To the design team: project kick-off

A joint purchasing body for public laboratories and technical colleges will tender for a six-axis collaborative arm with an automatic tool changer and a rack for its tools. Its staff handle samples, cartons and small steel parts beside the machine. One arm must take over several such jobs without anyone changing its tools. Plan for 4,000 a year. This is a middle-priced product. Bids are also scored on repair, so any joint must come out on site with hand tools.

What it must do:
- Carry 5 kg at the tool flange, changer and tool included, 850 mm from the base axis.
- Turn each joint at 180°/s. Base and wrists turn a full turn each way.
- Repeat a position within ±0.05 mm.
- Park four bought tools, each up to 2 kg and 250 mm long below its coupling face.
- Sense forces of up to 50 N at the tool.

Safety:
- If power fails at standstill, the tool sinks 30 mm at most at full reach.
- If air fails, the tool stays on.
- Where the shoulder turns past the rack, a finger has 25 mm of room (ISO 13854).

What it must fit:
- Tool flange to ISO 9409-1-50-4-M6, with an eight-pin M8 socket.
- Foot with four M8 screws on a 132 mm circle, as on the buyers' existing stands.
- A bench area of 1,250 by 750 mm for everything that stands still.
- The buyers' control cabinet: 48 V behind a slow 10 A fuse, 200 W in typical work, 570 W in short peaks.
- Compressed air at 6 bar, from valves off the arm.

The arm weighs under 25 kg and the whole set under 45 kg, since two people install it. It works indoors among dust and splashes, so the arm needs IP54.

Processes and suppliers are open.

**Design reasoning**

**What 5 kg at 850 mm asks of the joints**

1. *Load cases.* The wrist stands 133.3 mm to one side of the base axis, so the load's lever about the shoulder is √(850² − 133²) = 840 mm. With estimated link masses the shoulder holds (8.1·0.21 + 2.9·0.58 + 3.0·0.80 + 0.6·0.45 + 5·0.84)·9.81 ≈ 101 N m. A level forearm, with the load 492 mm out, asks about 40 N m of the elbow.

2. *Two joint sizes, three of each.* Base, shoulder and elbow get a 118 mm module rated at 108 N m, 150 at peak. The wrists get a 77 mm module rated at 11 N m, 28 at peak.
   - One large size throughout would add about 7.4 kg near 0.77 m. That is 56 N m more, and the shoulder would need some 157.
   - A small module at the elbow fails outright, at 40 N m against its peak of 28.

3. *Strain wave gears, 100:1.* A planetary gear with 3 arcminutes of play would let the tool wander 0.7 mm at 840 mm.
   - The large motor gives 1.4·100·0.8 = 112 N m and the small one 0.25·100·0.8 = 20 N m. The gears set both ratings.
   - At 180°/s the motors turn at 3,000 rpm and need 0.125·314 = 39 V of the 48.
   - One crossed roller bearing per joint takes the tilting load.

4. *Two encoders.* One ring turns with the motor and one with the output. The output's 18 bits are 0.02 mm at 840 mm. Its two opposed read heads cancel the ring's run-out.

**Stopping without power**

5. *A pin in a star wheel.* A spring drives a hardened pin between the six teeth of a star on the motor, and a solenoid holds the pin back while power is on. The motor turns 60° at most before a tooth meets the pin, which is 0.6° at the joint. Up to that point shoulder, elbow and wrist together let the tool sink 0.0105·(840 + 492 + 100) = 15 mm.

   At full speed a gap passes the pin in 2.2 ms. In that time the spring's 1.9 N drive the large joint's 4.5 g of pin and plunger ½·(1.9/0.0045)·0.0022² = 0.001 m, which is 1 mm into a star 1.8 mm thick if the pin starts from a tooth's face. From where the solenoid holds it, the pin has 0.6 mm of air to cross first. The first tooth may then meet only ½·(2.1/0.0045)·0.0022² − 0.0006 = 0.0005 m of it, or less.

   The star sits in a slip clutch, so that a sudden stop doesn't break the gear. In the large joint it slips at 168·0.35·2·0.017·100 ≈ 200 N m, above the 150 N m peak and below the gear's momentary 284. While the clutches stop the falling arm, the tool sinks another 840·0.0105·101/(200 − 101) = 9 mm at the shoulder and 1 at the elbow. Four teeth and clutches set to 173 N m would let it sink 22 + 19 + 2 = 43 mm in all. Six teeth with those clutches would make that 29 mm, too near the limit for estimated masses.

**Links that come apart on site**

6. *Spigots in collars.* Each joint plugs into the next link and is held by ten radial M4 or eight M3 screws under a rubber band. A key pin sets its angle. The forearm meets the elbow in a toothed coupling, closed by two half clamps and two M5 screws. One wide tooth allows only one position.

7. *Bonded tubes.* The upper arm is an 86 by 3 mm aluminium tube with 22 mm laps. At 150 N m of twist the bond sees 150,000/(2π·40.25²·22) = 0.7 MPa.

**Wires inside, air outside**

8. *Wires run through the joints' centres*, in lined tubes that turn with each output. Power is looped from board to board in AWG16 as far as the elbow, then in paired AWG24 behind a 5 A fuse. Bundles are tied on both sides of each joint, so no twist reaches a crimp.

9. *Hoses run outside.* Four 4 mm hoses make a bundle 9.7 mm across, and the wrist's liner is 9.2 mm inside. They run through a bought ball-jointed chain of 87 links, in four strapped holders. At 17° a link it bends to a radius of about 38 mm.

**Holding and feeling the tool**

10. *Force sensor.* A 7075 hub on four beams sits behind the flange. Each beam ends on a 1 mm flexure, which gives along the beam and so lets sideways force bend the beams across it.

11. *Ball lock.* A magnet that needs current would drop the tool in a power cut. Here a 24 mm piston wedges four 7 mm balls under a hardened cone.
    - Air and spring give 271 + 46 = 317 N, hence about 800 N of pull before friction.
    - 50 N sideways at 250 mm needs 12,500/30.5 = 410 N.
    - Without air the spring keeps a cylindrical land behind the balls. The land has no slope, so no pull on the tool can push the piston back.

**Rack and plinth**

12. *Tools hang in four steel forks.* The arm slides a tool in sideways, where two ball plungers click into notches. The coupling faces stand 264.5 mm over the bench, which leaves 14 mm under a 250 mm tool. The nearer tools hang 367 mm from the base axis. There the elbow folds to about 142°, and the links meet near 160°.

13. *An extruded plinth* with T-slots carries the foot on a 25 mm plate, so the arm can be moved along the bench. The beam ends 1 mm ahead of that plate, where the raised rim of its front end is a stop. A beam 41 mm longer would let the arm slide 42 mm nearer the rack, and leave no room for a finger.

**Making 4,000 a year**

- Joint housings, foot and end shields: die-cast A380. They need draft, even walls and 0.4 mm of stock on machined seats.
- Elbow piece: gravity-cast A356 round a sand core, because its hollow widens behind the forearm's opening.
- Tubes and plinth beam: extruded, sawn and machined.
- Shafts, hubs, flanges and changer parts: turned. Lock barrel, piston and bush are 100Cr6 at 60 HRC, since the balls press on them.
- Brake stars, clutch plates, forks and panels: blanked.
- Caps in polypropylene and hose holders in glass-filled polyamide: moulded.
- Bought: gears, motors, bearings, seals, encoders, solenoids, chain, fittings and grippers.

**Assembly and service**

1. Build each rotor on the bench, with its clutch and both bearings, and lower it into the housing.
2. Fit the end shield with pin and solenoid, then gear, output bearing and flange from the other side.
3. Fit encoder rings and drive board.
4. Slide the nuts into the plinth, clamp the plate and close the ends. Bolt down the foot. Build the rack up to its rails, join gable and deck on the bench and set them on it. Click each tool into its fork and screw down the forks.
5. Build outward joint by joint: spigot, radial screws, band, wires. Then fit tool flange, caps and changer.
6. Strap on the holders, lead the chain through them, lay the hoses and close the holders.

To change a joint, take off the caps, cut the wires' ties and unplug them, peel back the bands and undo the radial screws. A small joint's plugs don't pass its guide tube, so their contacts are pushed out of them first.

**Check against the brief**

The model that follows doesn't have the longer hose loop asked for under full turns yet, nor the gauge asked for under finger room. Both hold up its release.

- 5 kg at 850 mm: not shown yet at the shoulder. About 101 of 108 N m is too close while the link masses are estimates, so these have to be worked out piece by piece before release. The wrists hold it with the tool pointing down (6.5 of 11 N m). With its centre at the flange, as the brief has it, they hold it in any attitude: the lever is √(99.7² + 99.6²) = 141 mm, and 5·9.81·0.141 + about 1.8 for their own links = 8.7 N m. Once the load's centre lies more than about 60 mm beyond the flange, other attitudes overload them, so long grippers carry less. The manual has yet to chart the load against that distance.
- 180°/s: within each motor's voltage, 39 of 48 V, but not shown at rated torque. Two large joints at rated torque and full speed would need 2·108·3.14/0.8 = 848 W, so the controller keeps the whole arm to 480 W and shares them out. One large joint alone needs 424 W at its motor's shaft, which leaves 56 W for losses, brakes, boards and tool. Whether the losses of motor and board fit into that has to be worked out.
- Full turns: met by the joints of base and wrists, but missed by the wrists' hoses. The wires' life in torsion is to be tested, and so is whether the slack hoses clear the rack as the base turns. At the wrists' full turns their hose loop bends far more sharply than such hoses should (estimated). It is a wearing part. A loop long enough for the hoses to keep their allowed bend has to be worked out. It will hang out further, so whether it catches on the rack or the parked tools is to be tested too.
- ±0.05 mm: to be tested.
- Four tools of 2 kg and 250 mm: met. 14 mm stay free below, and 2 kg load the fork's prongs with 20·32.5/(44.4·2.5²/6) = 14 MPa, where 304 steel yields at about 205.
- Sensing 50 N: to be tested.
- Sinking: met by the sum with the clutches at their nominal torque, and to be tested. It is 15 mm until the teeth meet the pins, and 9 + 1 mm while the clutches slip, 25 mm in all before friction. With large clutches that slip below about 168 N m it would pass 30 mm, so the spread of lining friction and washer force has to be worked out. Whether the pins catch and hold when power fails at full speed is to be tested too.
- Air failure: met. The tool may gape slightly. The lock's stiffness under side load is to be tested, since friction takes part of its 800 N.
- Finger room: met. At the height of the rack's rail the shoulder's cap sweeps up to about 214.9 mm, with the upper arm some 20° below level. The rail stands at 245, which leaves about 30.1 mm, or 29.1 with the arm slid against its stop. At 240 it would leave only 25.1 mm, with nothing to spare for setting up. A gauge, which isn't in the model yet, has to set the rack's posts 136 mm off the plinth's front end.
- Flange, socket and foot: met, with four M6 threads on a 50 mm circle, an eight-pin M8 socket and four M8 screws on 132 mm.
- Bench area: met. It is 1,121 mm long, from the rack's front feet to the plinth's rear screw heads. The hoses reach about 0.3 m to the left, and the parked tools less to the right.
- Supply: 48 V met, 200 W to be tested. A 570 W peak would draw 11.9 A through plugs rated at 10, so the controller keeps the arm's peaks to 480 W, which is 10 A. Air: met, at 6 bar from valves off the arm, through fittings rated at 10.
- Mass: met by estimate, 20.6 kg for the arm and 39.2 kg in all.
- IP54: to be tested.
- Joint exchange with hand tools: met.
- Price: not costed. That is still to be done, for 4,000 a year.

design.py (build123d, millimetres) builds the pieces and their assembly, and ends with product, the parts list, where each made piece names the folder of its shop programs. Its other words: bodies: what moves as one, the first standing still; joins: how the copies of a body hold; joints: a tree, each at 0 in the pose drawn; stops: copies that meet at the end of a range; loops: pins that close a linkage; couples: gears, screws, belts and cables; followers: pushed along until they touch; springs: their two ends; order: each copy with the way it comes from, and how far; show: about six seconds of the product at work; stands: false if it is held, hung or bolted down; mounted: what a wall, door or bench holds; yearly: how many are made in a year; spec: the ratings, loads, sizes and flows of such a product; drives: what moves each axis; tools: tool points with their payload; harnesses: wires and cables with their ends, holds and runs, cut to length; tolerances: datums, sizes and fits that matter, by piece. Part 1 of 5:

FILE: design.py
"""Six-axis collaborative arm, 5 kg at 850 mm, with an automatic tool changer, dress pack and a rack of four tools."""

from collections import defaultdict, namedtuple
from functools import cache
from math import acos, atan2, cos, degrees, hypot, radians, sin, sqrt, tan
from types import SimpleNamespace

from build123d import *


# ---------------------------------------------------------------- axes
SHOULDER_HEIGHT = 162.5
UPPER_ARM, FOREARM = 425, 392.2
SHOULDER_OFFSET, FOREARM_OFFSET, WRIST_OFFSET = 137.8, 7, 133.3  # sideways from axis 1
WRIST_2, WRIST_3 = 99.7, 99.6
POSE = {"base": 24.5, "shoulder": -129.5, "elbow": 108.3, "wrist 1": -68.8, "wrist 2": -90, "wrist 3": -21.5}  # the controller's angles
TRAVEL = 360  # each way, the controller's; the elbow folds only to about 160, and plinth and bench stop the shoulder below level
SPEED, RATIO, PAYLOAD = 180, 100, 5
TORQUE_CONSTANT = 0.125  # N m an ampere, of both motors: 39 V at full speed, so that 48 V still drives the rated torque there

# ---------------------------------------------------------------- shop sizes
PITCH = {2: 0.4, 3: 0.5, 4: 0.7, 5: 0.8, 6: 1, 8: 1.25}
TAP_DRILL = {2: 1.6, 3: 2.5, 4: 3.3, 5: 4.2, 6: 5, 8: 6.8}
CLEAR = {3: 3.4, 4: 4.5, 5: 5.5, 6: 6.6, 8: 8.5}
HEAD = {3: 5.5, 4: 7, 5: 8.5, 6: 10, 8: 13}  # ISO 4762
KEY = {3: 2.5, 4: 3, 5: 4, 6: 5, 8: 6}
NUT = {3: (5.5, 2.4)}  # ISO 4032: across flats, high
SUNK_HEAD = {3: (5.6, 1.65), 4: (7.5, 2.2)}  # DIN 965: across, high
HEAD_SINK, HEAD_PLAY = 0.2, 0.2  # of a countersunk head: under the collar's crown, and in its recess
WASHER = SimpleNamespace(bore=5.3, d=10, t=1)  # ISO 7089 M5
DRAFT, STOCK, LEAD_IN = 1, 0.4, 0.4
SLIP, PRESS, BOND = 0.04, 0.05, 0.1  # on the diameter: play of a pilot, interference of a press fit, room for adhesive
K5 = 0.006  # a bearing's seat over its bore
LOCATE, RUN, LIGHT_PRESS = 0.01, 0.03, 0.02  # on the diameter: play of a fit that centres the gear or a tool, of a ground journal, interference on a thin hollow shaft
KEY_PIN = SimpleNamespace(d=3, length=6, proud=2, slot=3.05, lap=2.5)  # clocks each spigot in its collar, each lap in its tube, and each end shield and board

# ---------------------------------------------------------------- joint modules: (large, small)
# z runs along the joint's axis from the neck's axis toward the cap; the neck points along +x.
RIM_SLOPE = 23
RUNNING_GAP, WEAR_T, BAND_T, BAND_LIP = 0.7, 0.5, 1.6, 0.5  # the band's lip presses the wear ring against the housing, and so seals the gap
SPIGOT_PLAY, BAND_STRETCH = 0.1, 0.6  # on the diameter
GASKET_T, GASKET_W, GASKET_SQUEEZE = 2, 3, 0.7  # closed-cell foam, self-adhesive toward the housing
RIM_LIP = SimpleNamespace(inset=2, high=2.7, play=0.3, clear=0.2)  # stands inside the housing's rim; it locates the gasket and registers the cap
CAP_WALL, CAP_DRAFT, BEAD_H, BEAD_OUT, NOTCH_W = 2, 2, 3, 1, 7
BOARD_T = 1.6
PILOT_H, SHIM_T, LINER_OUT = 1.5, 0.2, 0.8  # the end shield's pilot, the friction shim under the cup, the liner past the guide tube's top
Wave = namedtuple("Wave", "t waves fitted free newtons")
PIN_STROKE, PIN_CLEAR, PIN_EDGE = 2, 0.6, 0.1  # brake pin; its tip is left nearly square, so that a tooth cannot cam it back
LINING_T, CLUTCH_T, CLUTCH_W = 0.5, 0.8, 4  # the star's slip clutch: linings, keyed plates, and their width
WIRE_GUIDE = SimpleNamespace(under=0.4, flare=2, rim=0.5, top=1.5, lug=3, slot=(2.8, 1.9), bridge=1.1, leg=0.9)
WIRE_MOUTH = SimpleNamespace(stem=3, tight=0.1, gap=0.4, past=0.5, clear=0.2)  # in the output flange: short of the guide tube, past the heads of the cup's screws and clear of them
CUP_DOWEL = SimpleNamespace(d=3, length=20, seated=6.5, in_cup=3.1, in_flange=3.2)  # two stand in the cup ring, hold cup and shim in line, and reach the flange before its pilot does
PILLAR = SimpleNamespace(d=6, under=0.3)  # two on the end shield, whose pins locate the board and its read heads
TIE_HOLES = SimpleNamespace(d=2.8, aside=3.2)  # in a board, on both sides of a bundle
TIE_POST = SimpleNamespace(d=3.6, under=0.6, aside=3.8)  # from the end shield to just under the board
PIN_SPRING = SimpleNamespace(wire=0.3, outer=3.7, coils=7, fitted=4.3, free=12)  # its 2.3 to 1.7 N drive the pin from a tooth's face 1 deep into the star within one gap at the rated speed
SOLENOID = SimpleNamespace(d=13, length=16, leads=10.5, nose=8, nose_l=4, pitch=0.75, rod=2.8, thread=2)
EDGING = SimpleNamespace(t=0.6, leg=2.5)
STAR_TEETH = 6
MODULE = dict(
    name=("Large", "Small"),
    barrel_d=(118, 77),
    neck_d=(116, 75),
    blend=((4.5, 26), (6, 16)),  # radius between barrel and neck: in the crotch, on the flanks
    bottom=(-62.6, -47),
    rim_z=(36, 25),
    cap_top=(69, 56),
    cap_lean=(7, 0),
    cap_crown=(450, 400),
    cap_edge=(9, 6),
    post_r=(48.5, 29.5),
    post_angles=((0, 131, -131), (180, 60, -60)),
    collar_l=(10, 7),
    collar_d=(113, 72.6),
    spigot_d=(107, 67.4),
    rim_bore=(92, 56),  # inside a spigot
    screw=(4, 3),
    screws=(10, 8),  # round the collar, and in the output bearing
    collar_screw_l=(10, 8),
    wall=(3.3, 3.2),
    bulkhead=(6, 4.5),
    window=((48, 44), (26, 28)),  # from the neck into the barrel
    roller=((50, 110, 14), (25, 70, 10)),  # crossed roller bearing
    roller_circle=(78, 46),
    outer_pcd=(98, 60),
    outer_screw_l=(16, 12),
    inner_pcd=(62, 34),
    inner_screw=((5, 16), (3, 10)),
    web=(6, 4.5),  # of the output flange
    gear=(25, 14),  # strain wave set
    spline=((85, 10), (50, 6)),  # circular spline
    spline_pcd=(75, 44),
    spline_screws=(12, 6),
    spline_screw_l=(16, 10),
    cup_l=(21.8, 18.5),
    cup_lift=(1.6, 1),
    cup_boss=((40, 5.3), (24, 3)),
    cup_bore=(22, 13),  # on the output flange's pilot
    cup_pcd=(30, 18),
    cup_screws=(8, 6),
    cup_screw_l=(35, 25),
    cup_ring_t=(8.5, 6.5),
    guide=((20, 1), (12, 1)),  # wire guide tube
    liner=((17.8, 0.4), (9.8, 0.3)),
    v_ring=((4, 6), (3, 4.5)),  # section height and fitted width
    bearing=((25, 37, 7), (17, 26, 5)),
    bearing_name=("6805", "6803"),
    drive_press=(0.03, LIGHT_PRESS),  # interference of wave generator and rotor hub on the motor shaft
    seal=((32, 4), (23, 3)),
    stator=((85, 63, 13), (50, 35, 8)),
    winding=((2.2, 5.5), (1.6, 4)),  # bare rim and height of the end windings
    stack_z=(-0.5, 1.5),
    overhang=(2, 0.5),  # of the magnets
    rotor_bore=(51, 26),
    star=((78, 48, 1.8), (48, 35, 1.3)),  # tips, roots, thickness
    circlip=((30, 28.6, 1.5), (22, 21, 1.2)),  # DIN 471: shaft, groove, thickness
    brake_wave=(Wave(0.6, 3, 1.2, 2.36, 168), Wave(0.3, 3, 0.9, 1.9, 40)),  # the joints slip at 200 and 36 N m: over their peak torque, under the gears' momentary 284 and 54
    preload_wave=(Wave(0.6, 4, 0.9, 1.45, 150), Wave(0.5, 3, 0.9, 1.3, 64)),  # above the wave generator's thrust
    pin=((6, 13), (4, 10)),  # brake pin
    pin_bush=((10, 16), None),  # takes the heavy star's blow if the power fails at speed
    pin_boss=(15, 12),
    pin_r=(36, 21.5),
    pin_angle=(80, 120),
    lead_angle=(-70, -95),  # where the motor's leads come up
    lead_l=((52, 19), (37, 16)),  # of motor and brake
    bus_angle=(22, 0),  # where the arm's wires come up
    shield_z=(25, 20),
    shield_t=(4, 3),
    rear_lift=(1.7, 0.7),  # of the rear bearing over the shield's face
    encoder_d=((44, 28), (29, 22)),  # motor ring, output ring
    board_d=(106, 66.6),
    sockets=({"centre power": (41, 180, 0), "centre data": (36, 158, 0), "neck power": (22, 22, 6.2), "neck data": (31, 22, -6.2), "motor": (23, -70, 0), "brake": (36, 108, 0), "wrist power": (34, -152, 0)},
             {"centre power": (25, -150, 0), "centre data": (25, 157, 0), "neck power": (15.8, 0, 5.7), "neck data": (17, 0, -4.8), "motor": (16, -95, 0), "brake": (27, 85, 0)}),  # radius, angle, aside
    neck_tie_r=(40.5, None),  # of the ties through the board; the small board has no room for them, so its end shield has two posts
    bus_notch=((8, 20), (7.5, 15)),  # in the board's rim: depth, width
    tie_r=(13, 8),  # of the wire guide's lugs
    lugs=({"centre power": 180, "centre data": 138, "wrist power": -142}, {"centre power": -148, "centre data": 152}),  # their angles
    pillar_angles=((112, -45), (-125, 35)),  # a third pin, under the first pillar, clocks the end shield on the housing
    board_post=(15, 12),
    cap_posts=((20, 8, 8), (10, 10, 10)),
    motor=(1.4, 0.25),  # N m without end
    torque=((108, 150), (11, 28)),  # N m: the gear's largest average torque (the motors give 112 and 20 through it at 80 %), and the controller's limit
)


def module(k):
    """One size of joint, with the heights that follow from its stack of parts."""
    s = type("Module", (), {name: pair[k] for name, pair in MODULE.items()})
    s.r, s.stator_r, s.pitch_d = s.barrel_d / 2, s.stator[0] / 2, s.gear * 2.54
    s.face = s.bottom - RUNNING_GAP  # where the next link's collar ends
    s.screw_depth = 0.5 * s.collar_l  # of the radial screws behind the collar's end
    s.lip_top = s.rim_z + s.r * tan(radians(RIM_SLOPE)) + RIM_LIP.high
    s.roller_z = s.bottom + 2
    s.roller_top = s.roller_z + s.roller[2]
    s.web_z = s.roller_z - s.web
    s.cup_z = s.roller_top + s.cup_lift
    s.spline_z = s.cup_z + s.cup_l
    s.spline_top = s.spline_z + s.spline[1]
    s.floor, s.gutter = s.spline_top + s.bulkhead, s.spline_top + 0.5
    s.seal_z = s.spline_top + 1
    s.bearing_z = s.seal_z + s.seal[1] + 0.5
    s.bearing_top = s.bearing_z + s.bearing[2]
    s.stack_top = s.stack_z + s.stator[2]
    s.circlip_z = s.shield_z - 2.3
    s.star_top = s.circlip_z - CLUTCH_T - LINING_T
    s.star_z = s.star_top - s.star[2]
    s.clutch_z = s.star_z - LINING_T - CLUTCH_T - s.brake_wave.fitted  # the hub's face under the wave washer
    s.hub_z, s.hub_bore = s.bearing_top + 3, s.bearing[0] + 1  # the hub sits on the shaft's collar
    s.rear_z = s.shield_z + s.rear_lift
    s.rear_top = s.rear_z + s.bearing[2]
    s.rear_floor = s.rear_top + s.preload_wave.fitted
    s.hub_top = s.rear_floor + 1.2
    s.pin_z = s.star_top + PIN_CLEAR
    s.solenoid_z = s.pin_z + s.pin[1] + PIN_SPRING.fitted + SOLENOID.nose_l
    s.board_z = s.shield_z + s.shield_t + s.board_post
    s.board_top = s.board_z + BOARD_T
    s.ring_z = (s.board_z - 6.6, s.board_z - 4)  # undersides of the two encoder rings
    s.shaft_top = s.ring_z[0] + RING_T
    s.guide_z = (s.web_z + WIRE_MOUTH.stem + WIRE_MOUTH.gap, s.ring_z[1] + RING_T + 0.3)
    s.throat, s.mouth_z = s.liner[0] / 2 - s.liner[1] - 0.2, s.web_z - s.screw - WIRE_MOUTH.past
    s.guide_seat, s.guide_step = s.guide[0] - 1, s.cup_z + s.cup_boss[1] + s.cup_ring_t
    s.board_hole = s.guide_seat + 1.4
    s.seats = [s.board_top + post + CAP_WALL for post in s.cap_posts]
    return s


RING_T, READER_GAP, READER = 2, 0.6, (3.4, 7)  # encoder rings and their readers
READER_ANGLES = ((180,), (135, 315))  # the mean of the output ring's two opposed heads cancels its run-out and any sideways shift of the board
LARGE, SMALL = module(0), module(1)
LARGE_REACH = SHOULDER_OFFSET + LARGE.face  # from a housing's axis to the end of its collar
SMALL_REACH = WRIST_2 + SMALL.face
LONG_REACH = WRIST_OFFSET - FOREARM_OFFSET + SMALL.face

# ---------------------------------------------------------------- foot and plinth
FOOT = SimpleNamespace(d=149, skirt=20, cone=80, wall=4, pcd=132, seat=6.5, pocket=26, pocket_r=85, pin=8, pin_pcd=136, pins=(55, 235), slot=1, pad=(73, 34, 60), socket=(71.5, 40), thread=20, pitch=1.5, cover=(2, 4), tie=(28, 6))
FOOT_TOP = SHOULDER_HEIGHT + LARGE.face
PLINTH = SimpleNamespace(w=120, h=85, sole=154, flange=(22, 34), wall=4, web_x=32, port_z=(22, 63), boss=11, front=-101, back=556)  # an extrusion; its front end's rim keeps the arm's plate from sliding nearer the rack
PLINTH_PLATE = SimpleNamespace(w=150, length=200, t=25, screw_y=(-85, 0, 85), sink=9, thread=16)  # carries the foot
PLINTH_TOP = PLINTH.h + PLINTH_PLATE.t
PLINTH_END = SimpleNamespace(t=8, shoulder=80, rim=92, corner=2, thread=12)  # its rim stands over the beam and shuts the slots
T_SLOT = SimpleNamespace(x=47, mouth=8.2, lip=4, w=16.5, depth=10)  # slot 8: two on top for the arm's plate, two underneath for the bench
T_NUT = SimpleNamespace(w=15.5, h=5, neck=(7.8, 2), length=20)
BUFFER = (96, 4, 6)  # stops the arm's plate when it is slid along the slots
HOLE_PLUG = SimpleNamespace(d=10, head=14, z=64, y=(370, 540))

# ---------------------------------------------------------------- tubes and elbow
UPPER_TUBE, FORE_TUBE = (86, 3), (75, 2.5)
FLARE = SimpleNamespace(cone=17, seam=30, lap=22)
FORE_END = SimpleNamespace(seam=1.5, lap=20)
ELBOW = SimpleNamespace(r=58, wall=4.5, end_r=50.5, shoulder=60, reach=SHOULDER_OFFSET - FOREARM_OFFSET + LARGE.face)
COUPLING = SimpleNamespace(half=6.5, bore=29.5, neck=33.5, tip=37, tip_t=2.6, flank=30, teeth=24, crest=0.8, key=8)  # toothed flanges
CLAMP = SimpleNamespace(inner=34.2, outer=49.2, half=6.1, split=0.6, screw=5, screw_l=16, screw_r=42.5, seat=8)
TIE_MOUNT = SimpleNamespace(w=9.5, h=4, slot=(3, 1.4), z=-7, angle=12)  # in the elbow's bore
FORE_FLARE = SimpleNamespace(cone=21, seam=42, lap=20)  # from the coupling's middle
COUPLING_X = ELBOW.shoulder + COUPLING.half
UPPER_TUBE_L = UPPER_ARM - 2 * (LARGE_REACH + FLARE.seam)
FORE_TUBE_L = FOREARM - COUPLING_X - FORE_FLARE.seam - SMALL_REACH - FORE_END.seam

# ---------------------------------------------------------------- tool flange, in the frame of wrist 3
FLANGE = SimpleNamespace(d=63, pcd=50, screw=6, recess=31.5, recess_h=6, pin=6, t=12.6, proud=6.5)  # ISO 9409-1-50-4-M6
SENSOR = SimpleNamespace(z=-81, t=7, ledge=5, hub=14, ring=26, beam=4, hub_pcd=19, ring_pcd=60, pilot=10, post=6, dowel=(4, 10), dowels=(0, 90))
FLEXURE = SimpleNamespace(r=23, t=1, slot=2.5, span=18, corner=2.2)  # each beam ends on a thin wall that gives along the beam: 50 N sideways strain its root by 65 millionths
TOOL_BOARD_D, TOOL_BOARD_Z = 66.6, SENSOR.z + SENSOR.t + SENSOR.post
TOOL_POSTS = (0, 115, -115)
TOOL_SOCKETS = {"centre power": (24.5, -60, 0), "centre data": (24, 55, 0), "tool": (9, 180, 0)}
TOOL_TIE_R = 9  # of the two cable ties on the tool board
GAUGE = SimpleNamespace(t=0.3, header_r=29, header=(2.2, 13), flap_r=17.6, flap=(3, 5.5))
TOOL_NETS = ("AI_2", "AI_3", "DI_1", "DI_0", "+24V", "DO_1", "DO_0", "GND")
TOOL_SOCKET = SimpleNamespace(z=-68, seat=36.7, thread=8, pitch=0.5, out=6)  # M8, eight pins

# ---------------------------------------------------------------- tool changer, from the flange's face
CHANGER = SimpleNamespace(d=66, lid=5, h=22, flat=30.5, barrel=22, nose=11, port_z=-12, port_r=25.5, pin_r=17, dowel=16, lid_pcd=40, lid_screws=(90, -90))
LOCATING = SimpleNamespace(pins=((5, 0), (4, 180)), shank=7, head=6, nose=(1, 2.5), mouth=0.5)  # a round and a diamond pin, unequal so that no tool goes on reversed
PORT_ANGLES, AIR_BAR = (68, 90, 112, -68, -90, -112), 6
LOCK = SimpleNamespace(bore=24, rod=12, tip=7.7, stroke=5, grip=4, top=-8.5, floor=-19, seat=-20.5, ball=7, ball_z=-28, ball_r=7.4, balls=4, window=6.6, lip=0.6)  # it grips a tool short of its stop
CAM = SimpleNamespace(knee=(5.15, -25.25), land=1.2, lead=45, wedge=18, cone=40)  # the piston's safety land between its two slopes, and the bush's cone, from the axis
LOCK_PORTS, UNLOCK_DROP = ((162, -9.2), (198, -17.5)), 1  # lock, unlock: angle and height; the unlock passage lies lower, clear of the piston's seal
ELBOW_TURNS = (50, 40, 90, 45)  # of the swivelling air fittings, from upright toward the hoses' clip
LOCK_SPRING = SimpleNamespace(wire=1.2, outer=8.5, coils=11, fitted=18.5, free=32, z=-18, pocket=9)  # without air its 46 N keep the land behind the balls, which no pull on the tool moves
CORD, GROOVE_W, GROOVE_DEPTH, PORT_POCKET = 1.5, 2, 1.15, (6, 1.2)  # O-rings
TOOL_RING = SimpleNamespace(d=64, h=32, lip=5, neck=57, gap=4, flat=30.5, bush=44, bush_t=7, port_z=-24, screw=4, screw_l=35)
PORT_PLUG = SimpleNamespace(length=4, sunk=0.8, mouth=8)  # shuts each of a tool ring's M5 side ports
BUSH_ANGLES = (45, 90, 135, -45, -90, -135)
BLOCK = SimpleNamespace(out=22, w=32, h=16, screw_y=8, floor=5, field=(15, 21), pitch=4.5, travel=1.5)  # contact blocks; the master's spring pins stand out by their travel
DETENT = SimpleNamespace(d=4, length=5, ball=3, proud=0.8, travel=0.9, x=4.8, flank=35)  # two ball plungers in each tool ring click into notches of the fork

# ---------------------------------------------------------------- dress pack
CHAIN = SimpleNamespace(d=34.5, pitch=11.3, bend=17, hangs=14.5, twist=30, free=30, upper=18, loop=49, fore=17, set=3)  # a ball-jointed energy chain: degrees of bend at most and as it hangs, of twist, and of a free link's swing at least; links along the upper arm, round the elbow and along the forearm
CHAIN_LINK = SimpleNamespace(wall=1.2, play=0.2, ball=17, bore=12, grip=20, collar=9, lip=3.5, waist=3.5)  # grip, collar and lip in degrees from the equator; one round passage for the hoses
EYE = SimpleNamespace(d=35, root=31.2, rib=1.6, end_rib=2)  # the rib in each holder's eye grips a link by its waist
HOLDER = SimpleNamespace(stand=42, wall=3, plate=4, ring_l=12, end_l=18, length=25, half=17, stem=13, taper=0.6, round=1.2)
EAR = SimpleNamespace(y=24.6, reach=28, h=8, t=4)  # two screws and nuts shut each cap round the chain
COMB = SimpleNamespace(r=18.4, aside=7.5, length=13, neck=4, head=(8, 3))
GROMMET = SimpleNamespace(bore=9.5, length=4.5)  # grips the hoses in each end holder
STRAP_W, STRAP_T = 20, 1.5
BUCKLE = SimpleNamespace(frame=(-66, 14), tail=(-145, 80), high=5, past=2.5)  # start and arc round the tube, from the saddle
HOSE_CLIP = SimpleNamespace(bore=11, wall=1.5, w=10, screw=12, thread=7)
WRIST_CLIP = SimpleNamespace(angle=30, z=-71, tilt=75)  # behind the tool flange; it takes the hoses' pull off the fittings
CLIP_PLACE = Pos(50, 85, PLINTH_TOP + HOSE_CLIP.bore / 2 + HOSE_CLIP.wall) * Rot(0, 0, 45) * Rot(-90, 0, 0)  # on the plate behind the foot
HOSE_START = CLIP_PLACE * Pos(0, 0, -70)  # the hoses come in over the plate's edge
ELBOW_LOOP = ((-61, 87, 115), (-60, 75, 84), (-52, 76, 51), (-31, 86, 0), (-4, 100, -60), (10, 99, -91), (25, 84, -117), (38, 56, -130),
              (49, 25, -127), (57, -5, -112), (61, -45, -73), (55, -62, -44), (65, -74, -15))  # the chain's S, from the elbow's centre
UPPER_EYE, FORE_EYE = 121, 109  # the first eye on each tube, from the joint's axis
HOLDERS = (("upper arm", UPPER_EYE, 1), ("upper arm", UPPER_EYE + CHAIN.upper * CHAIN.pitch, -1),
           ("forearm", FORE_EYE, 1), ("forearm", FORE_EYE + CHAIN.fore * CHAIN.pitch, -1))  # link, the eye's place along it, the way its saddle points

# ---------------------------------------------------------------- rack
RACK = SimpleNamespace(y=-395, w=164, length=280, top=252, foot=8, foot_d=34, post=20, slot=5, panel=3, rail=4, cap=3, screw_x=56, screw_z=243)  # 30 mm outside the circle that the shoulder's cap sweeps, where a finger needs 25 (ISO 13854)
DECK = SimpleNamespace(w=260, length=250, t=5)  # the gable's end walls pass it with 2 to spare at each end
GABLE = SimpleNamespace(half=70, length=260, eave=270, ridge=319, t=1.5, radius=3, end=3, screw_x=55, seam=(267, 0.5))
GABLE_BAR = SimpleNamespace(length=128, w=20, h=12, screw=5, screw_x=35, screw_y=3, slack=1.5)  # screwed to the gable first; slots in the deck take up its scatter
FORK = SimpleNamespace(root=71, tip=221, w=102, t=2.5, high=17, low=11, corner=4, taper=(135, 185), slot=57.6, slot_x=156.5, slot_r=14, mouth=(6, 2), bevel=(15, 1, 42), screw_x=(81, 117), screw_y=27, y=80)
DECK_TOP, POST_TOP = RACK.top + DECK.t, RACK.top - RACK.rail  # the side rails, which carry the deck, lie on the posts under the caps' screws
POST_SEAM = RACK.top - RACK.post  # over it a corner block stands between the rails' ends
FORK_STUD = SimpleNamespace(d=4, high=3.5, shank=3, pitch=(32, 80))  # two on each side of the tool
TOOL_X, TOOL_Z = 189, DECK_TOP + FORK.t + TOOL_RING.lip
TOOL_SLIDE = (FORK.slot_x + TOOL_RING.d / 2 - TOOL_X, 80)  # from the end of the fork's slot until the tool is clear of it
TOOL_PLUG_X, TOOL_PLUG_Z, JAW_ANGLE = 35, -55, 40
JAWS = {"Flat": SimpleNamespace(angles=(-90, 90), travel=[-20, 12], newtons=90, z=-138), "Round": SimpleNamespace(angles=(JAW_ANGLE, JAW_ANGLE + 120, JAW_ANGLE - 120), travel=[-4, 0], newtons=118, z=-132)}
VACUUM = SimpleNamespace(pitch=54, socket_angle=70, end=-104, plate=(68, 8), stem=10, nipple=6, bore=3, neck=-138, lip=-156, cup=32)  # four cups, each on the end of a hollow stem
FEELER = SimpleNamespace(x=23, d=8, collar=(10, 3), pad=(12, 7), tip=-214, stroke=62)  # it finds the work first, which pushes it back past the cups' lips
MAGNET = SimpleNamespace(angle=25, socket_r=76, socket_z=-24, box=(84, 22, 30), box_z=-38)  # its valve box stands out beside the fork's tip, with an upright socket
FINGER = SimpleNamespace(left=-42, right=53, h=85, window=60, brow=20, corner=12, y=39.5, top=-142, t=3.5, steel=1.5, sheet=0.5, lap=3)  # a spring steel arch in a silicone rim, which spans a thin sheet
FINGER_BARE = SimpleNamespace(leg=(11, 70), top=11, jaw=(50, 14.5))  # the steel lies open down the outer leg, along the top and under the jaw
FINGER_HOLES = ((2.5, -37, -40, 9, 4), (2.5, 37, -28, 17, 3), (3.2, 47, -24, 38, 2))  # rows down the legs: diameter, across, first, pitch, count

UP, DOWN = (Align.CENTER, Align.CENTER, Align.MIN), (Align.CENTER, Align.CENTER, Align.MAX)
CUT = Mode.SUBTRACT
FLIP, ALONG_X = Rot(180, 0, 0), Rot(0, 90, 0)


# ================================================================ features
def lean(depth, angle=DRAFT):
    return depth * tan(radians(angle))


def polar(r, angle, z=0):
    return (r * cos(radians(angle)), r * sin(radians(angle)), z)


def spaced(count, start=0):
    return [start + 360 * k / count for k in range(count)]


def on_circle(d, angles, z, turn=Location()):
    """Places on a bolt circle."""
    return [Rot(0, 0, a) * Pos(d / 2, 0, z) * turn for a in angles]


def radially(d, angles, z):
    """Places on a cylinder, each with z pointing outward."""
    return on_circle(d, angles, z, ALONG_X)


def collar_places(s, d, end):
    """The radial screws of a collar that ends at that height."""
    return radially(d, spaced(s.screws, 180 / s.screws), end - s.screw_depth)


def broken(corners):
    """The points of an outline (r, z); a third number chamfers that corner."""
    points = []
    for k, (r, z, *size) in enumerate(corners):
        for other in (corners[k - 1], corners[(k + 1) % len(corners)]) if size else ():
            share = size[0] / hypot(other[0] - r, other[1] - z)
            points.append((r + (other[0] - r) * share, z + (other[1] - z) * share))
        points += [] if size else [(r, z)]
    return points


def section(corners):
    """The half section of a round piece."""
    with BuildSketch(Plane.XZ) as half:
        with BuildLine():
            Polyline(broken(corners), close=True)
        make_face()
    return half.sketch


def ring(bore, d, low, high, edge=0):
    return [(r, z, edge) if edge and r else (r, z) for r, z in ((bore / 2, low), (d / 2, low), (d / 2, high), (bore / 2, high))]


def turned(corners):
    with BuildPart() as piece:
        revolve(section(corners), Axis.Z)
    return piece.part


def drill(places, d, depth):
    with Locations(*places):
        Cylinder(d / 2, depth, align=DOWN, mode=CUT)


def tap(places, size, depth):
    """Blind threads, drilled three pitches deeper."""
    drill(places, size, depth)
    drill(places, TAP_DRILL[size], depth + 3 * PITCH[size])


def head_recess(size):
    """Diameter and depth of the plain recess over a countersunk head's cone."""
    across, high = SUNK_HEAD[size]
    return across + HEAD_PLAY, HEAD_SINK + high - (across + HEAD_PLAY - size) / 2


def countersink(places, size, depth):
    d, deep = head_recess(size)
    drill(places, size + 0.1, depth)
    drill(places, d, deep)
    with Locations(*[place * Pos(0, 0, -deep) for place in places]):
        Cone(size / 2, d / 2, (d - size) / 2, align=DOWN, mode=CUT)


def rib(r, width, reach, angles, z):
    """The outline of round bosses at radius r, each drawn out to the radius reach."""
    with BuildSketch(Plane.XY.offset(z)) as outline:
        with Locations(*on_circle(r + reach, angles, 0)):
            SlotCenterToCenter(abs(reach - r), width)
    return outline.sketch


def rim_plane(s, lift=0):
    return Plane((0, 0, s.rim_z), x_dir=(cos(radians(RIM_SLOPE)), 0, sin(radians(RIM_SLOPE))), z_dir=(-sin(radians(RIM_SLOPE)), 0, cos(radians(RIM_SLOPE)))).offset(lift)


# ================================================================ joint housing
@cache
def neck(s, shoulder):
    """The neck, with a blend into the barrel that widens from the crotches to the flanks."""
    r, turns, steps = s.neck_d / 2, [radians(a) for a in spaced(48, 3.75)], 5
    hoops = [[] for _ in range(steps + 3)]
    for turn in turns:
        out = Vector(0, sin(turn), cos(turn))
        ball = s.blend[0] + (s.blend[1] - s.blend[0]) * sin(turn) ** 2
        centre = out * (r + ball) + Vector(sqrt((s.r + ball - 0.05) ** 2 - (out.Y * (r + ball)) ** 2), 0, 0)
        inward = Vector(-centre.X, -centre.Y, 0).normalized()
        arc = [centre + (inward * (k / steps) - out * (1 - k / steps)).normalized() * ball for k in range(steps + 1)]
        for hoop, point in zip(hoops, [out * r + Vector(shoulder, 0, 0), *arc, Vector(-5, 0.8 * arc[-1].Y, arc[-1].Z)]):
            hoop.append(point)
    wires = [Wire(Edge.make_spline(hoop, periodic=True, parameters=list(range(len(turns) + 1)))) for hoop in hoops]
    skins = [Shell.make_loft(some) for some in (wires[:2], wires[1:-1], wires[-2:])]
    return Solid(Shell([Face(wires[0]), *(face for skin in skins for face in skin.faces()), Face(wires[-1])])).fix()


def rim_lip(s):
    """The lip before it is hollowed"""
    with BuildPart() as lip:
        Cylinder(s.r - RIM_LIP.inset, s.barrel_d, rotation=(0, 0, 180), align=UP)
        split(bisect_by=rim_plane(s, RIM_LIP.high), keep=Keep.BOTTOM)
        chamfer(lip.faces().sort_by(Axis.Z)[-1].edges(), LEAD_IN)
    return lip.part


@cache
def housing_skin(s, reach):
    """The outside of the casting."""
    shoulder = reach - s.collar_l + STOCK
    with BuildPart() as skin:
        Cylinder(s.r, 2 * s.barrel_d, rotation=(0, 0, 180))
        add(neck(s, shoulder))
        with Locations(Pos(shoulder - 1, 0, 0) * ALONG_X):
            Cylinder(s.collar_d / 2 + STOCK, s.collar_l + 1, align=UP)
        split(bisect_by=Plane.XY.offset(s.bottom - STOCK), keep=Keep.TOP)
        split(bisect_by=rim_plane(s), keep=Keep.BOTTOM)
        add(rim_lip(s))
        Cylinder(s.r - s.wall - 1.2, s.shield_z + 2 * STOCK, align=UP)  # the motor's can stands up into the cap
    return skin.part


@cache
def gear_room(s):
    """The cast hollow under the bulkhead"""
    low, step = s.bottom - STOCK, s.spline_top - 3
    mouth, pilot, seal = s.roller[1] / 2 - STOCK, s.spline[0] / 2 - STOCK, s.seal[0] / 2 - STOCK
    with BuildPart() as room:
        revolve(section([(0, low), (mouth, low), (mouth - lean(step - low, 0.6), step, 1), (pilot, step, STOCK + LEAD_IN), (pilot - 0.2, s.spline_top - STOCK), (s.pitch_d / 2 + 1, s.spline_top - STOCK),
                         (s.pitch_d / 2 + 0.2, s.seal_z), (seal, s.seal_z, STOCK + LEAD_IN), (seal - 0.2, s.bearing_z - STOCK), (0, s.bearing_z - STOCK)]), Axis.Z)
        tall = step + 0.6 - s.roller_top + STOCK  # ribs carry the output bearing
        extrude(rib(s.outer_pcd / 2, 2 * s.screw + 2 * lean(tall, 0.6), s.r, spaced(s.screws, 180 / s.screws), step + 0.6), -tall, taper=0.6, mode=CUT)
    return room.part


@cache
def motor_room(s):
    """The cast hollow over the bulkhead, round the bearing hub, the stator's can and four posts"""
    top, gutter, can = s.lip_top, s.gutter, s.shield_z + STOCK
    seat, hub, bore, wall = s.bearing[1] / 2 - STOCK, s.bearing[1] / 2 + 3, s.stator_r - STOCK, s.r - s.wall
    ledge, posts = s.stator_r - s.winding[0] + 0.6, (*s.post_angles, s.pillar_angles[0])
    with BuildPart() as room:
        revolve(section([(0, s.bearing_z - STOCK), (s.seal[0] / 2 - STOCK - 0.2, s.bearing_z - STOCK), (s.seal[0] / 2 - STOCK, s.bearing_z + STOCK), (seat - 0.2, s.bearing_z + STOCK),
                         (seat, s.bearing_top, STOCK + LEAD_IN), (hub, s.bearing_top), (hub + 0.3, s.floor, 1), (ledge - 0.2, s.floor), (ledge, s.stack_z + STOCK),
                         (bore - lean(can - s.stack_z), s.stack_z + STOCK), (bore, can), (s.stator_r + 3, can), (s.stator_r + 3 + lean(can - gutter), gutter, 1),
                         (wall - lean(top - gutter), gutter, 1), (wall, top), (0, top)]), Axis.Z)
        extrude(rib(s.post_r, 7, s.post_r - 0.8, posts, can), gutter - can - 1, taper=-DRAFT, mode=CUT)
        tie = s.rim_z - lean(s.r, RIM_SLOPE) - 2  # ribs tie the posts to the wall
        extrude(rib(s.post_r + 1, 5, s.r, [a for a in posts if a], tie), gutter - tie - 1, taper=-DRAFT, mode=CUT)
    return room.part


def window(s, grow=0):
    """The way for the wires from the neck into the barrel"""
    with BuildPart() as way:
        with BuildSketch(Plane.YZ.offset(s.r + 1)):
            with Locations((0, s.floor + s.window[1] / 2)):
                RectangleRounded(s.window[0] + 2 * grow, s.window[1] + 2 * grow, 6 + grow)
        extrude(amount=-14, taper=2 * DRAFT)
    return way.part


def barrel_room(s, inset=0):
    top, wall = s.lip_top, s.r - s.wall - inset
    return turned([(0, s.gutter), (wall - lean(top - s.gutter), s.gutter), (wall, top), (0, top)])


@cache
def neck_room(s, reach):
    """The cast hollow of the neck, with the window for the wires"""
    end, mouth, deepest = reach + STOCK, s.spigot_d / 2 - STOCK, sqrt(s.r ** 2 - (s.spigot_d / 2 - 4) ** 2)
    with BuildPart() as room:
        with Locations(Pos(deepest, 0, 0) * ALONG_X):
            Cone(mouth - lean(end - deepest), mouth, end - deepest, align=UP)
        Cylinder(s.r, 2 * s.barrel_d, rotation=(0, 0, 180), mode=CUT)
        add(window(s))
        add(barrel_room(s), mode=CUT)
    return room.part


def bore(d, mouth, floor):
    """A machined seat with its lead-in."""
    way = 1 if mouth > floor else -1
    return section([(0, floor), (d / 2, floor), (d / 2, mouth - way * LEAD_IN), (d / 2 + LEAD_IN, mouth), (0, mouth)])


def collar_cuts(s, place):
    """Machines a collar whose end lies at place: face, band seat, bore and countersunk holes."""
    with Locations(place):
        add(turned([(0, -s.collar_l), (s.spigot_d / 2, -s.collar_l), (s.spigot_d / 2, 0, 0.3), (s.collar_d / 2, 0), (s.collar_d / 2, -s.collar_l),
                    (s.r + 2, -s.collar_l), (s.r + 2, 3), (0, 3)]), mode=CUT)
    countersink([place * p for p in collar_places(s, s.collar_d, 0)], s.screw, 5)
    key_slot(s, place)


def key_depth(s):
    return s.screw_depth + KEY_PIN.d / 2 + 0.3


def key_slot(s, place):
    """The notch for the spigot's key pin, under the band"""
    with Locations(place * Pos(s.collar_d / 2, 0, 0)):
        Box(8, KEY_PIN.slot, key_depth(s), align=DOWN, mode=CUT)


def shield_pin(s):
    return on_circle(2 * s.post_r, s.pillar_angles, s.shield_z)[0]


def housing(s, reach):
    with BuildPart() as case:
        add(housing_skin(s, reach))
        for room in (gear_room(s), motor_room(s), neck_room(s, reach)):
            add(room, mode=CUT)
        split(bisect_by=Plane.XY.offset(s.bottom), keep=Keep.TOP)
        revolve(section(ring(0, 2 * s.post_r + 8, s.shield_z, s.shield_z + 1)), Axis.Z, mode=CUT)  # seat of the end shield
        for seat in housing_seats(s).values():
            revolve(bore(*seat), Axis.Z, mode=CUT)
        tap(on_circle(s.outer_pcd, spaced(s.screws, 180 / s.screws), s.roller_top, FLIP), s.screw, 2 * s.screw + 0.5)
        drill(on_circle(s.spline_pcd, spaced(s.spline_screws, 30), s.floor + 0.5), s.screw, s.bulkhead + 1)
        tap(on_circle(2 * s.post_r, s.post_angles, s.shield_z), 3, 8)
        drill([shield_pin(s)], KEY_PIN.d + RUN, KEY_PIN.proud + 1)
        with Locations(*on_circle(2 * s.stator_r, [s.lead_angle], s.stack_top)):  # notch for the motor's leads
            Box(9, 8, s.shield_z, align=UP, mode=CUT)
        collar_cuts(s, Pos(reach, 0, 0) * ALONG_X)
    return case.part


def housing_seats(s):
    """Diameter, mouth and floor of each bored seat"""
    return {"output bearing": (s.roller[1] + LOCATE, s.bottom, s.roller_top), "circular spline": (s.spline[0], s.spline_top - 3, s.spline_top), "lip seal": (s.seal[0], s.seal_z, s.bearing_z + 1),
            "stator": (s.stator[0] + SLIP, s.shield_z, s.stack_z), "shaft bearing": (s.bearing[1], s.bearing_top, s.bearing_z)}


def make_large_housing():
    return housing(LARGE, LARGE_REACH)


def make_small_housing():
    return housing(SMALL, SMALL_REACH)


def make_long_housing():
    return housing(SMALL, LONG_REACH)


# ================================================================ cap, gasket and rings
def dome(s, inset):
    """The cap's crowned body, inset by that much, from below its rim."""
    low = s.rim_z - lean(s.r, RIM_SLOPE) - 5
    r, reach = s.r + 0.2 - inset, 1.2 * s.r
    crown = Axis((0, 0, s.cap_top), (-lean(1, s.cap_lean), 0, 1))
    with BuildPart() as body:
        with Locations((0, 0, low)):
            Cone(r, r - lean(s.barrel_d, CAP_DRAFT), s.barrel_d, rotation=(0, 0, 90), align=UP)
        with BuildSketch(Plane(crown.position, x_dir=(0, 1, 0), z_dir=Vector(0, 1, 0).cross(crown.direction))):
            with BuildLine():
                arc = Bezier((0, -inset), (reach / 2, -inset), (reach, -inset - reach ** 2 / (2 * s.cap_crown)))
                Polyline(arc @ 1, (reach, s.barrel_d), (0, s.barrel_d), arc @ 0)
            make_face()
        revolve(axis=crown, mode=CUT)
        fillet(body.edges().filter_by(lambda e: e.length > 1.5 * s.r and e.center().Z > s.rim_z), s.cap_edge - inset)
    return body.part


@cache
def cap_outside(s):
    with BuildPart() as outside:
        Cylinder(s.r + BEAD_OUT, 2 * s.barrel_d)
        split(bisect_by=rim_plane(s, GASKET_T - GASKET_SQUEEZE + BEAD_H), keep=Keep.BOTTOM)
        fillet(outside.faces().sort_by(Axis.Z)[-1].edges(), 0.5)
        add(dome(s, 0))
        split(bisect_by=rim_plane(s, GASKET_T - GASKET_SQUEEZE), keep=Keep.TOP)
        for angle, seat in zip(s.post_angles, s.seats):
            extrude(rib(s.post_r, NOTCH_W, s.r, [angle], seat), 20, taper=-3, mode=CUT)
            drill([polar(s.post_r, angle, seat)], CLEAR[3], CAP_WALL)
    return outside.part


@cache
def cap_inside(s):
    with BuildPart() as inside:
        Cylinder(s.r - RIM_LIP.inset + RIM_LIP.play / 2, s.barrel_d, rotation=(0, 0, 90), align=UP)  # goes over the housing's lip
        split(bisect_by=rim_plane(s, RIM_LIP.high + RIM_LIP.clear), keep=Keep.BOTTOM)
        add(dome(s, CAP_WALL))
        for angle, seat in zip(s.post_angles, s.seats):
            extrude(rib(s.post_r, NOTCH_W + 2 * CAP_WALL - 0.6, s.r, [angle], seat - CAP_WALL), 20, taper=-3, mode=CUT)
    return inside.part


def cap(s):
    with BuildPart() as lid:
        add(cap_outside(s))
        add(cap_inside(s), mode=CUT)
    return lid.part


def make_large_cap():
    return cap(LARGE)


def make_small_cap():
    return cap(SMALL)


def gasket_axes(s):
    """Half axes of the gasket's outer and inner ellipse."""
    return [(r / cos(radians(RIM_SLOPE)), r) for r in (s.r - RIM_LIP.inset + GASKET_W, s.r - RIM_LIP.inset)]


def gasket(s):
    outer, inner = gasket_axes(s)
    with BuildPart() as seal:
        with BuildSketch():
            Ellipse(*outer)
            Ellipse(*inner, mode=CUT)
        extrude(amount=GASKET_T)
    return seal.part


def make_large_gasket():
    return gasket(LARGE)


def make_small_gasket():
    return gasket(SMALL)


BANDS = {"Large": (LARGE.collar_d, LARGE.collar_l, BAND_LIP), "Small": (SMALL.collar_d, SMALL.collar_l, BAND_LIP), "Clamp": (2 * CLAMP.outer, 2 * COUPLING.half, BAND_LIP)}  # seat, width, lip


def band(d, width, lip):
    inner, outer = (d - BAND_STRETCH) / 2, d / 2 + BAND_T
    ridge = [(outer - 0.2, 0), (outer - 0.65, lip), (outer - 0.95, lip), (outer - 1.4, 0)]
    return turned([(inner, -width), (outer, -width), (outer, 0), *ridge, (inner, 0)])


def make_large_band():
    return band(*BANDS["Large"])


def make_small_band():
    return band(*BANDS["Small"])


def make_clamp_band():
    return band(*BANDS["Clamp"])


def wear_ring_sizes(s):
    return s.roller[1] - 0.3, s.roller[1] + 6


def make_large_wear_ring():
    return turned(ring(*wear_ring_sizes(LARGE), 0, WEAR_T))


def make_small_wear_ring():
    return turned(ring(*wear_ring_sizes(SMALL), 0, WEAR_T))


# ================================================================ the made parts inside a joint
def spigot(s, end):
    """The outline of a spigot in a collar that ends at that height, from its bore to its root."""
    r, low = (s.spigot_d - SPIGOT_PLAY) / 2, end - s.collar_l + 0.3
    return [(s.rim_bore / 2, low, LEAD_IN), (r, low, LEAD_IN), (r, end)]


def key_place(s, end):
    return radially(s.spigot_d, [0], end - s.screw_depth)[0]


def spigot_threads(s, end):
    wall = (s.spigot_d - s.rim_bore) / 2 + 0.5
    drill(collar_places(s, s.spigot_d, end), s.screw, wall)
    drill([key_place(s, end)], KEY_PIN.d - LIGHT_PRESS, wall)


def output_flange_outline(s):
    """The bearing's hub and the cup's pilot are turned in one chucking."""
    lip, pad, hub, boss, hole = s.roller[1] / 2 - 0.3, s.roller_circle / 2 - 1.5, (s.roller[0] - LOCATE) / 2, s.cup_boss[0] / 2 - 0.2, (s.guide_seat + RUN) / 2
    pilot, top = (s.cup_bore - LOCATE) / 2, s.cup_z + s.cup_boss[1] - 0.5
    return [(hole, s.web_z, 0.2), (s.rim_bore / 2, s.web_z), *spigot(s, s.face), (lip, s.face), (lip, s.roller_z - 0.6), (pad, s.roller_z - 0.6), (pad, s.roller_z),
            (hub, s.roller_z), (hub, s.roller_top - 1, LEAD_IN), (boss, s.roller_top - 1), (boss, s.cup_z - SHIM_T), (pilot, s.cup_z - SHIM_T), (pilot, top, 0.5), (hole, top, 0.3)]


def cup_dowels(s, z):
    return on_circle(s.cup_pcd, spaced(2, 180 / s.cup_screws), z)


def output_flange(s):
    """It slips off the guide tube and the dowels once its screws are out, and so uncovers the output bearing's."""
    with BuildPart() as flange:
        revolve(section(output_flange_outline(s)), Axis.Z)
        drill(on_circle(s.cup_pcd, spaced(s.cup_screws), s.cup_z), CLEAR[s.screw], s.cup_z - s.web_z)
        drill(on_circle(s.inner_pcd, spaced(s.cup_screws, 180 / s.cup_screws), s.roller_z), CLEAR[s.inner_screw[0]], s.web)
        drill(cup_dowels(s, s.cup_z), CUP_DOWEL.in_flange, s.cup_z - s.web_z)  # right through, to sight the dowels
        spigot_threads(s, s.face)
    return flange.part


def make_large_output_flange():
    return output_flange(LARGE)


def make_small_output_flange():
    return output_flange(SMALL)


def cup_ring_outline(s):
    return ring(s.guide_seat + SLIP, s.cup_boss[0], 0, s.cup_ring_t, 0.2)


def cup_ring(s):
    with BuildPart() as nut:
        revolve(section(cup_ring_outline(s)), Axis.Z)
        drill(on_circle(s.cup_pcd, spaced(s.cup_screws), s.cup_ring_t), s.screw, s.cup_ring_t)
        drill(cup_dowels(s, s.cup_ring_t), CUP_DOWEL.d - LIGHT_PRESS, s.cup_ring_t)
    return nut.part


def make_large_cup_ring():
    return cup_ring(LARGE)


def make_small_cup_ring():
    return cup_ring(SMALL)


def tube(d, wall, low, high):
    return turned(ring(d - 2 * wall, d, low, high))

def guide_seats(s):
    """Diameter, start and end of the faces that are ground together: the root, the shank and the encoder ring's seat."""
    return (s.guide_seat, s.guide_z[0], s.guide_step), (s.guide[0], s.guide_step, s.ring_z[1]), (s.guide_seat, s.ring_z[1], s.guide_z[1])


def guide_tube_outline(s):
    """It turns with the output, and stands free in the motor shaft, 0.5 clear all round. One shoulder stands on the cup ring, and the other sets the encoder ring's reading gap."""
    hole, seat, r, (low, high) = s.guide[0] / 2 - s.guide[1], s.guide_seat / 2, s.guide[0] / 2, s.guide_z
    return [(hole, low), (seat, low, 0.2), (seat, s.guide_step), (r, s.guide_step), (r, s.ring_z[1]), (seat, s.ring_z[1]), (seat, high, 0.2), (hole, high)]


def make_large_guide_tube():
    return turned(guide_tube_outline(LARGE))


def make_small_guide_tube():
    return turned(guide_tube_outline(SMALL))


def liner_ends(s):
    return s.guide_z[0], s.guide_z[1] + LINER_OUT


def make_large_guide_liner():
    return tube(*LARGE.liner, *liner_ends(LARGE))


def make_small_guide_liner():
    return tube(*SMALL.liner, *liner_ends(SMALL))


def wire_guide(s):
    """A bell mouth in the board's middle, from the board's top. It keeps the wires off the turning liner, and has a lug for each bundle's tie."""
    g, throat, seat = WIRE_GUIDE, s.throat, (s.board_hole - BOND) / 2
    low, high = -BOARD_T - g.under, g.slot[1] + g.bridge
    with BuildPart() as guide:
        with BuildSketch(Plane.XZ) as half:
            Polygon((throat, low), (seat, low), (seat, 0), (seat + g.rim, 0), (seat + g.rim, g.top), (throat, g.top), align=None)
            fillet(half.vertices().sort_by_distance((throat, g.top))[0], g.flare)
            chamfer(half.vertices().sort_by_distance((seat, low))[0], 0.3)
        revolve(axis=Axis.Z)
        with Locations(*on_circle(2 * (seat - g.rim), s.lugs.values(), 0)):
            Box(s.tie_r + g.slot[0] / 2 + g.leg - seat + g.rim, g.lug, high, align=(Align.MIN, Align.CENTER, Align.MIN))
        with Locations(*on_circle(2 * s.tie_r, s.lugs.values(), 0)):
            Box(g.slot[0], g.lug + 1, g.slot[1], align=UP, mode=CUT)
    return guide.part


def make_large_wire_guide():
    return wire_guide(LARGE)


def make_small_wire_guide():
    return wire_guide(SMALL)


def wire_mouth(s):
    """A bell mouth in the output flange's bore. It keeps the wires off the liner's end and the screws' heads."""
    g = WIRE_MOUTH
    stem, collar = (s.guide_seat + RUN + g.tight) / 2, (s.cup_pcd - HEAD[s.screw]) / 2 - g.clear
    with BuildPart() as mouth:
        revolve(section([(s.throat, s.mouth_z), (collar, s.mouth_z), (collar, s.web_z), (stem, s.web_z), (stem, s.web_z + g.stem, LEAD_IN), (s.throat, s.web_z + g.stem, 0.3)]), Axis.Z)
        fillet(mouth.edges().group_by(Axis.Z)[0].sort_by(SortBy.RADIUS)[0], collar - s.throat - 0.1)
    return mouth.part


def make_large_wire_mouth():
    return wire_mouth(LARGE)


def make_small_wire_mouth():
    return wire_mouth(SMALL)


def shaft_seats(s):
    """Diameter, start and end of the ground seats: wave generator, seal and front bearing, hub, rear bearing, encoder ring."""
    return ((s.bearing[0] - 1 + s.drive_press, s.spline_z, s.spline_top), (s.bearing[0] + K5, s.spline_top, s.bearing_top),
            (s.hub_bore + s.drive_press, s.hub_z, s.clutch_z - 1), (s.bearing[0] + K5, s.clutch_z - 1, s.ring_z[0]), (s.bearing[0] - 1 - RUN, s.ring_z[0], s.shaft_top))


def motor_shaft_outline(s):
    """It steps down both ways from a collar, so that nothing is pressed over another seat."""
    cam, front, hub, rear, encoder = ([(d / 2, z) for z in ends] for d, *ends in shaft_seats(s))
    hole, collar = s.guide[0] / 2 + 0.5, s.bearing[0] / 2 + 1.4
    return [(hole, s.spline_z), (*cam[0], 0.3), cam[1], (*front[0], 0.2), front[1], (collar, s.bearing_top), (collar, s.hub_z), hub[0], (hub[1][0], hub[1][1] - 0.8), rear[0], (*rear[1], 0.2),
            encoder[0], (*encoder[1], 0.3), (hole, s.shaft_top)]


def make_large_motor_shaft():
    return turned(motor_shaft_outline(LARGE))


def make_small_motor_shaft():
    return turned(motor_shaft_outline(SMALL))


def rotor_hub_outline(s):
    """From the shaft's collar to the rear bearing: the magnet ring's seat, the wave washer's face and the clutch's journal."""
    hole, clear, nose, seat = s.hub_bore / 2, s.bearing[0] / 2 + 0.1, s.bearing[0] / 2 + 1.2, (s.rotor_bore - BOND) / 2
    flange, journal, low, magnets = s.rotor_bore / 2 + 2, s.circlip[0] / 2, s.bearing_top + 1, s.stack_top + s.overhang
    return [(hole, s.hub_z, 0.3), (nose + 0.8, s.hub_z), (nose + 0.8, low), (seat, low, LEAD_IN), (seat, magnets), (flange, magnets), (flange, s.clutch_z),
            (journal, s.clutch_z), (journal, s.rear_z - 0.6), (nose, s.rear_z), (clear, s.rear_z, 0.2), (clear, s.clutch_z), (hole, s.clutch_z - 0.5)]


def circlip_groove(s):
    return s.circlip[1], s.circlip[0], s.circlip_z - 0.1, s.circlip_z + s.circlip[2]


def rotor_hub(s):
    with BuildPart() as hub:
        revolve(section(rotor_hub_outline(s)), Axis.Z)
        revolve(section(ring(*circlip_groove(s))), Axis.Z, mode=CUT)
        with Locations((s.circlip[1] / 2, 0, s.clutch_z + 0.3)):  # the flat that drives the clutch plates
            Box(2, s.circlip[0], s.rear_z, align=(Align.MIN, Align.CENTER, Align.MIN), mode=CUT)
    return hub.part


def make_large_rotor_hub():
    return rotor_hub(LARGE)


def make_small_rotor_hub():
    return rotor_hub(SMALL)


def clutch_sizes(s):
    return s.circlip[0] + 0.2, s.circlip[0] + 2 * CLUTCH_W


def clutch_plate(s):
    hole, d = clutch_sizes(s)
    with BuildPart() as disc:
        Cylinder(d / 2, CLUTCH_T, align=UP)
        with BuildSketch():
            Circle(hole / 2)
            with Locations((s.circlip[1] / 2 + 0.05, 0)):
                Rectangle(d, d, align=(Align.MIN, Align.CENTER), mode=CUT)
        extrude(amount=CLUTCH_T, mode=CUT)
    return disc.part


def make_large_clutch_plate():
    return clutch_plate(LARGE)


def make_small_clutch_plate():
    return clutch_plate(SMALL)


def star_outline(s):
    """The corners of the star: a tooth has parallel flanks for the pin, on a wide root."""
    tip, root, half = s.star[0] / 2 - 0.2, s.star[1] / 2, s.star[0] / 24
    tooth = [(root - 1, -2.6 * half), (tip - 5, -half), (tip, -half), (tip, half), (tip - 5, half), (root - 1, 2.6 * half)]
    return [polar(hypot(x, y), a + degrees(atan2(y, x)))[:2] for a in spaced(STAR_TEETH) for x, y in tooth]


def brake_star(s):
    with BuildPart() as star:
        with BuildSketch() as outline:
            Polygon(*star_outline(s), align=None)
            fillet(outline.vertices(), 1)
            Circle(s.circlip[0] / 2 + 0.1, mode=CUT)
        extrude(amount=s.star[2])
    return star.part


def make_large_brake_star():
    return brake_star(LARGE)


def make_small_brake_star():
    return brake_star(SMALL)


def tie_posts(s):
    return {side: Rot(0, 0, s.bus_angle) * Pos(s.stator_r + 0.8, side * TIE_POST.aside, s.shield_z + s.shield_t) for side in (1, -1) if not s.neck_tie_r}


def pillars(s, z):
    return on_circle(2 * s.post_r, s.pillar_angles, z)


@cache
def shield_casting(s):
    """The lid of the motor's can, with the rear bearing's hub, the brake's boss, and ears for three standoffs and two pillars."""
    low, top, seat, hub = s.shield_z - STOCK, s.shield_z + s.shield_t, s.bearing[1] / 2 - STOCK, s.bearing[1] / 2 + 2.5
    relief, lip, floor = s.circlip[0] / 2 + 6, s.bearing[0] / 2 + 2, s.rear_floor - STOCK
    with BuildPart() as shield:
        extrude(rib(s.post_r, 8, s.stator_r - 2, s.post_angles + s.pillar_angles, low), top - low, taper=2 * DRAFT)
        with Locations(*pillars(s, top)):
            Cone(PILLAR.d / 2 + lean(s.board_post), PILLAR.d / 2, s.board_post - PILLAR.under, align=UP)
        with Locations(polar(s.pin_r, s.pin_angle, top - 1)):
            Cone(s.pin_boss / 2 + lean(s.solenoid_z - top), s.pin_boss / 2 - 0.1, s.solenoid_z + STOCK - top + 1, align=UP)
        revolve(section([(seat, s.shield_z), (relief, s.shield_z), (relief + 1, s.shield_z - PILOT_H), (s.stator_r + STOCK, s.shield_z - PILOT_H), (s.stator_r + STOCK + 0.1, low),
                         (s.stator_r + 3.2, low), (s.stator_r + 3, top), (hub + 0.2, top, 1), (hub, s.hub_top), (lip + 0.1, s.hub_top), (lip, floor), (seat - 0.3, floor)]), Axis.Z)
        for place in tie_posts(s).values():
            with Locations(place):
                Cone(TIE_POST.d / 2, TIE_POST.d / 2 - lean(s.board_post), s.board_post - TIE_POST.under, align=UP)
        with Locations(polar(s.pin_r, s.pin_angle, s.solenoid_z + STOCK)):
            add(turned([(0, 0), (3.3, 0), (3, -6), (1.7, -6.5), (1.4, s.shield_z - s.solenoid_z), (0, s.shield_z - s.solenoid_z)]), mode=CUT)
    return shield.part


def end_shield(s):
    brake = [polar(s.pin_r, s.pin_angle, s.solenoid_z)]
    with BuildPart() as shield:
        add(shield_casting(s))
        revolve(section([(s.stator_r - 1.3, s.shield_z - PILOT_H - 1), (s.r, s.shield_z - PILOT_H - 1), (s.r, s.shield_z), (s.stator_r, s.shield_z), (s.stator_r, s.shield_z - PILOT_H + 0.3)]), Axis.Z, mode=CUT)
        revolve(bore(s.bearing[1], s.shield_z, s.rear_floor), Axis.Z, mode=CUT)
        drill([polar(s.pin_r, s.pin_angle, s.solenoid_z + STOCK)], s.pin_boss + 2, STOCK)
        drill(on_circle(2 * s.post_r, s.post_angles, s.shield_z + s.shield_t), CLEAR[3], s.shield_t)
        drill([shield_pin(s) * FLIP], KEY_PIN.d - LIGHT_PRESS, KEY_PIN.length - KEY_PIN.proud)
        drill(pillars(s, s.board_top), KEY_PIN.d - LIGHT_PRESS, KEY_PIN.length)
        drill(brake, s.pin[0] + 0.1, s.solenoid_z - s.star_top)
        if s.pin_bush:
            drill(on_circle(2 * s.pin_r, [s.pin_angle], s.pin_z, FLIP), s.pin_bush[0] - LIGHT_PRESS, s.pin_bush[1])
        drill(brake, SOLENOID.nose, SOLENOID.nose_l + 1.3)
        drill(brake, SOLENOID.nose - SOLENOID.pitch, SOLENOID.nose_l + 2.5)
    return shield.part


def make_large_end_shield():
    return end_shield(LARGE)


def make_small_end_shield():
    return end_shield(SMALL)


def brake_pin_outline(s):
    r, length = s.pin[0] / 2, s.pin[1]
    return [(0, 0), (r, 0, PIN_EDGE), (r, length, 0.3), (0, length)]


def brake_pin(s):
    with BuildPart() as pin:
        revolve(section(brake_pin_outline(s)), Axis.Z)
        tap([(0, 0, s.pin[1])], SOLENOID.thread, 4)
    return pin.part


def make_large_brake_pin():
    return brake_pin(LARGE)


def make_small_brake_pin():
    return brake_pin(SMALL)


def make_brake_spring():
    return tube(PIN_SPRING.outer, PIN_SPRING.wire, 0, PIN_SPRING.fitted)


def board_notches(s):
    """Radius, width and angle of the notches for solenoid, motor leads and the arm's wires."""
    depth, width = s.bus_notch
    return [(s.pin_r, SOLENOID.d + 2, s.pin_angle), (s.board_d / 2 - 1.5, 10, s.lead_angle), (s.board_d / 2 - depth + width / 2, width, s.bus_angle)]


def board(d, openings, notches, holes):
    with BuildPart() as card:
        Cylinder(d / 2, BOARD_T, align=UP)
        for r, width, angle in notches:
            extrude(rib(r, width, d, [angle], 0), BOARD_T, mode=CUT)
        for x, y, across in openings:
            drill([(x, y, BOARD_T)], across, BOARD_T)
        drill(holes, 3.2, BOARD_T)
    return card.part


def tie_holes(places):
    return [(*tuple((place * Pos(0, side * TIE_HOLES.aside)).position)[:2], TIE_HOLES.d) for place in places for side in (-1, 1)]


def neck_tie(s, socket):
    return Rot(0, 0, s.bus_angle) * Pos(s.neck_tie_r, s.sockets[socket][2], s.board_top)


def board_openings(s):
    return [(0, 0, s.board_hole), *tie_holes(neck_tie(s, socket) for socket in ("neck power", "neck data") if s.neck_tie_r)]


def drive_board(s):
    with BuildPart() as card:
        add(board(s.board_d, board_openings(s), board_notches(s), on_circle(2 * s.post_r, s.post_angles, BOARD_T)))
        drill(pillars(s, BOARD_T), KEY_PIN.d, BOARD_T)  # a push fit on the pillars' pins
    return card.part


def make_large_drive_board():
    return drive_board(LARGE)


def make_small_drive_board():
    return drive_board(SMALL)


# ================================================================ the bought parts inside a joint
def roller_race(s):
    r, z, half = s.roller_circle / 2, s.roller_z + s.roller[2] / 2, 0.3 * s.roller[2]
    return [(r, z - half), (r + half, z), (r, z + half)]


def make_roller_outer(s):
    r, heads = s.roller_circle / 2 + 0.1, on_circle(s.outer_pcd, spaced(s.screws, 180 / s.screws), s.roller_z, FLIP)
    with BuildPart() as race:
        revolve(section([(r, s.roller_z), *[(x + 0.1, z) for x, z in roller_race(s)], (r, s.roller_top), (s.roller[1] / 2, s.roller_top, 0.5), (s.roller[1] / 2, s.roller_z, 0.5)]), Axis.Z)
        drill(heads, CLEAR[s.screw], s.roller[2])
        drill(heads, HEAD[s.screw] + 1, s.screw + 0.4)
    return race.part
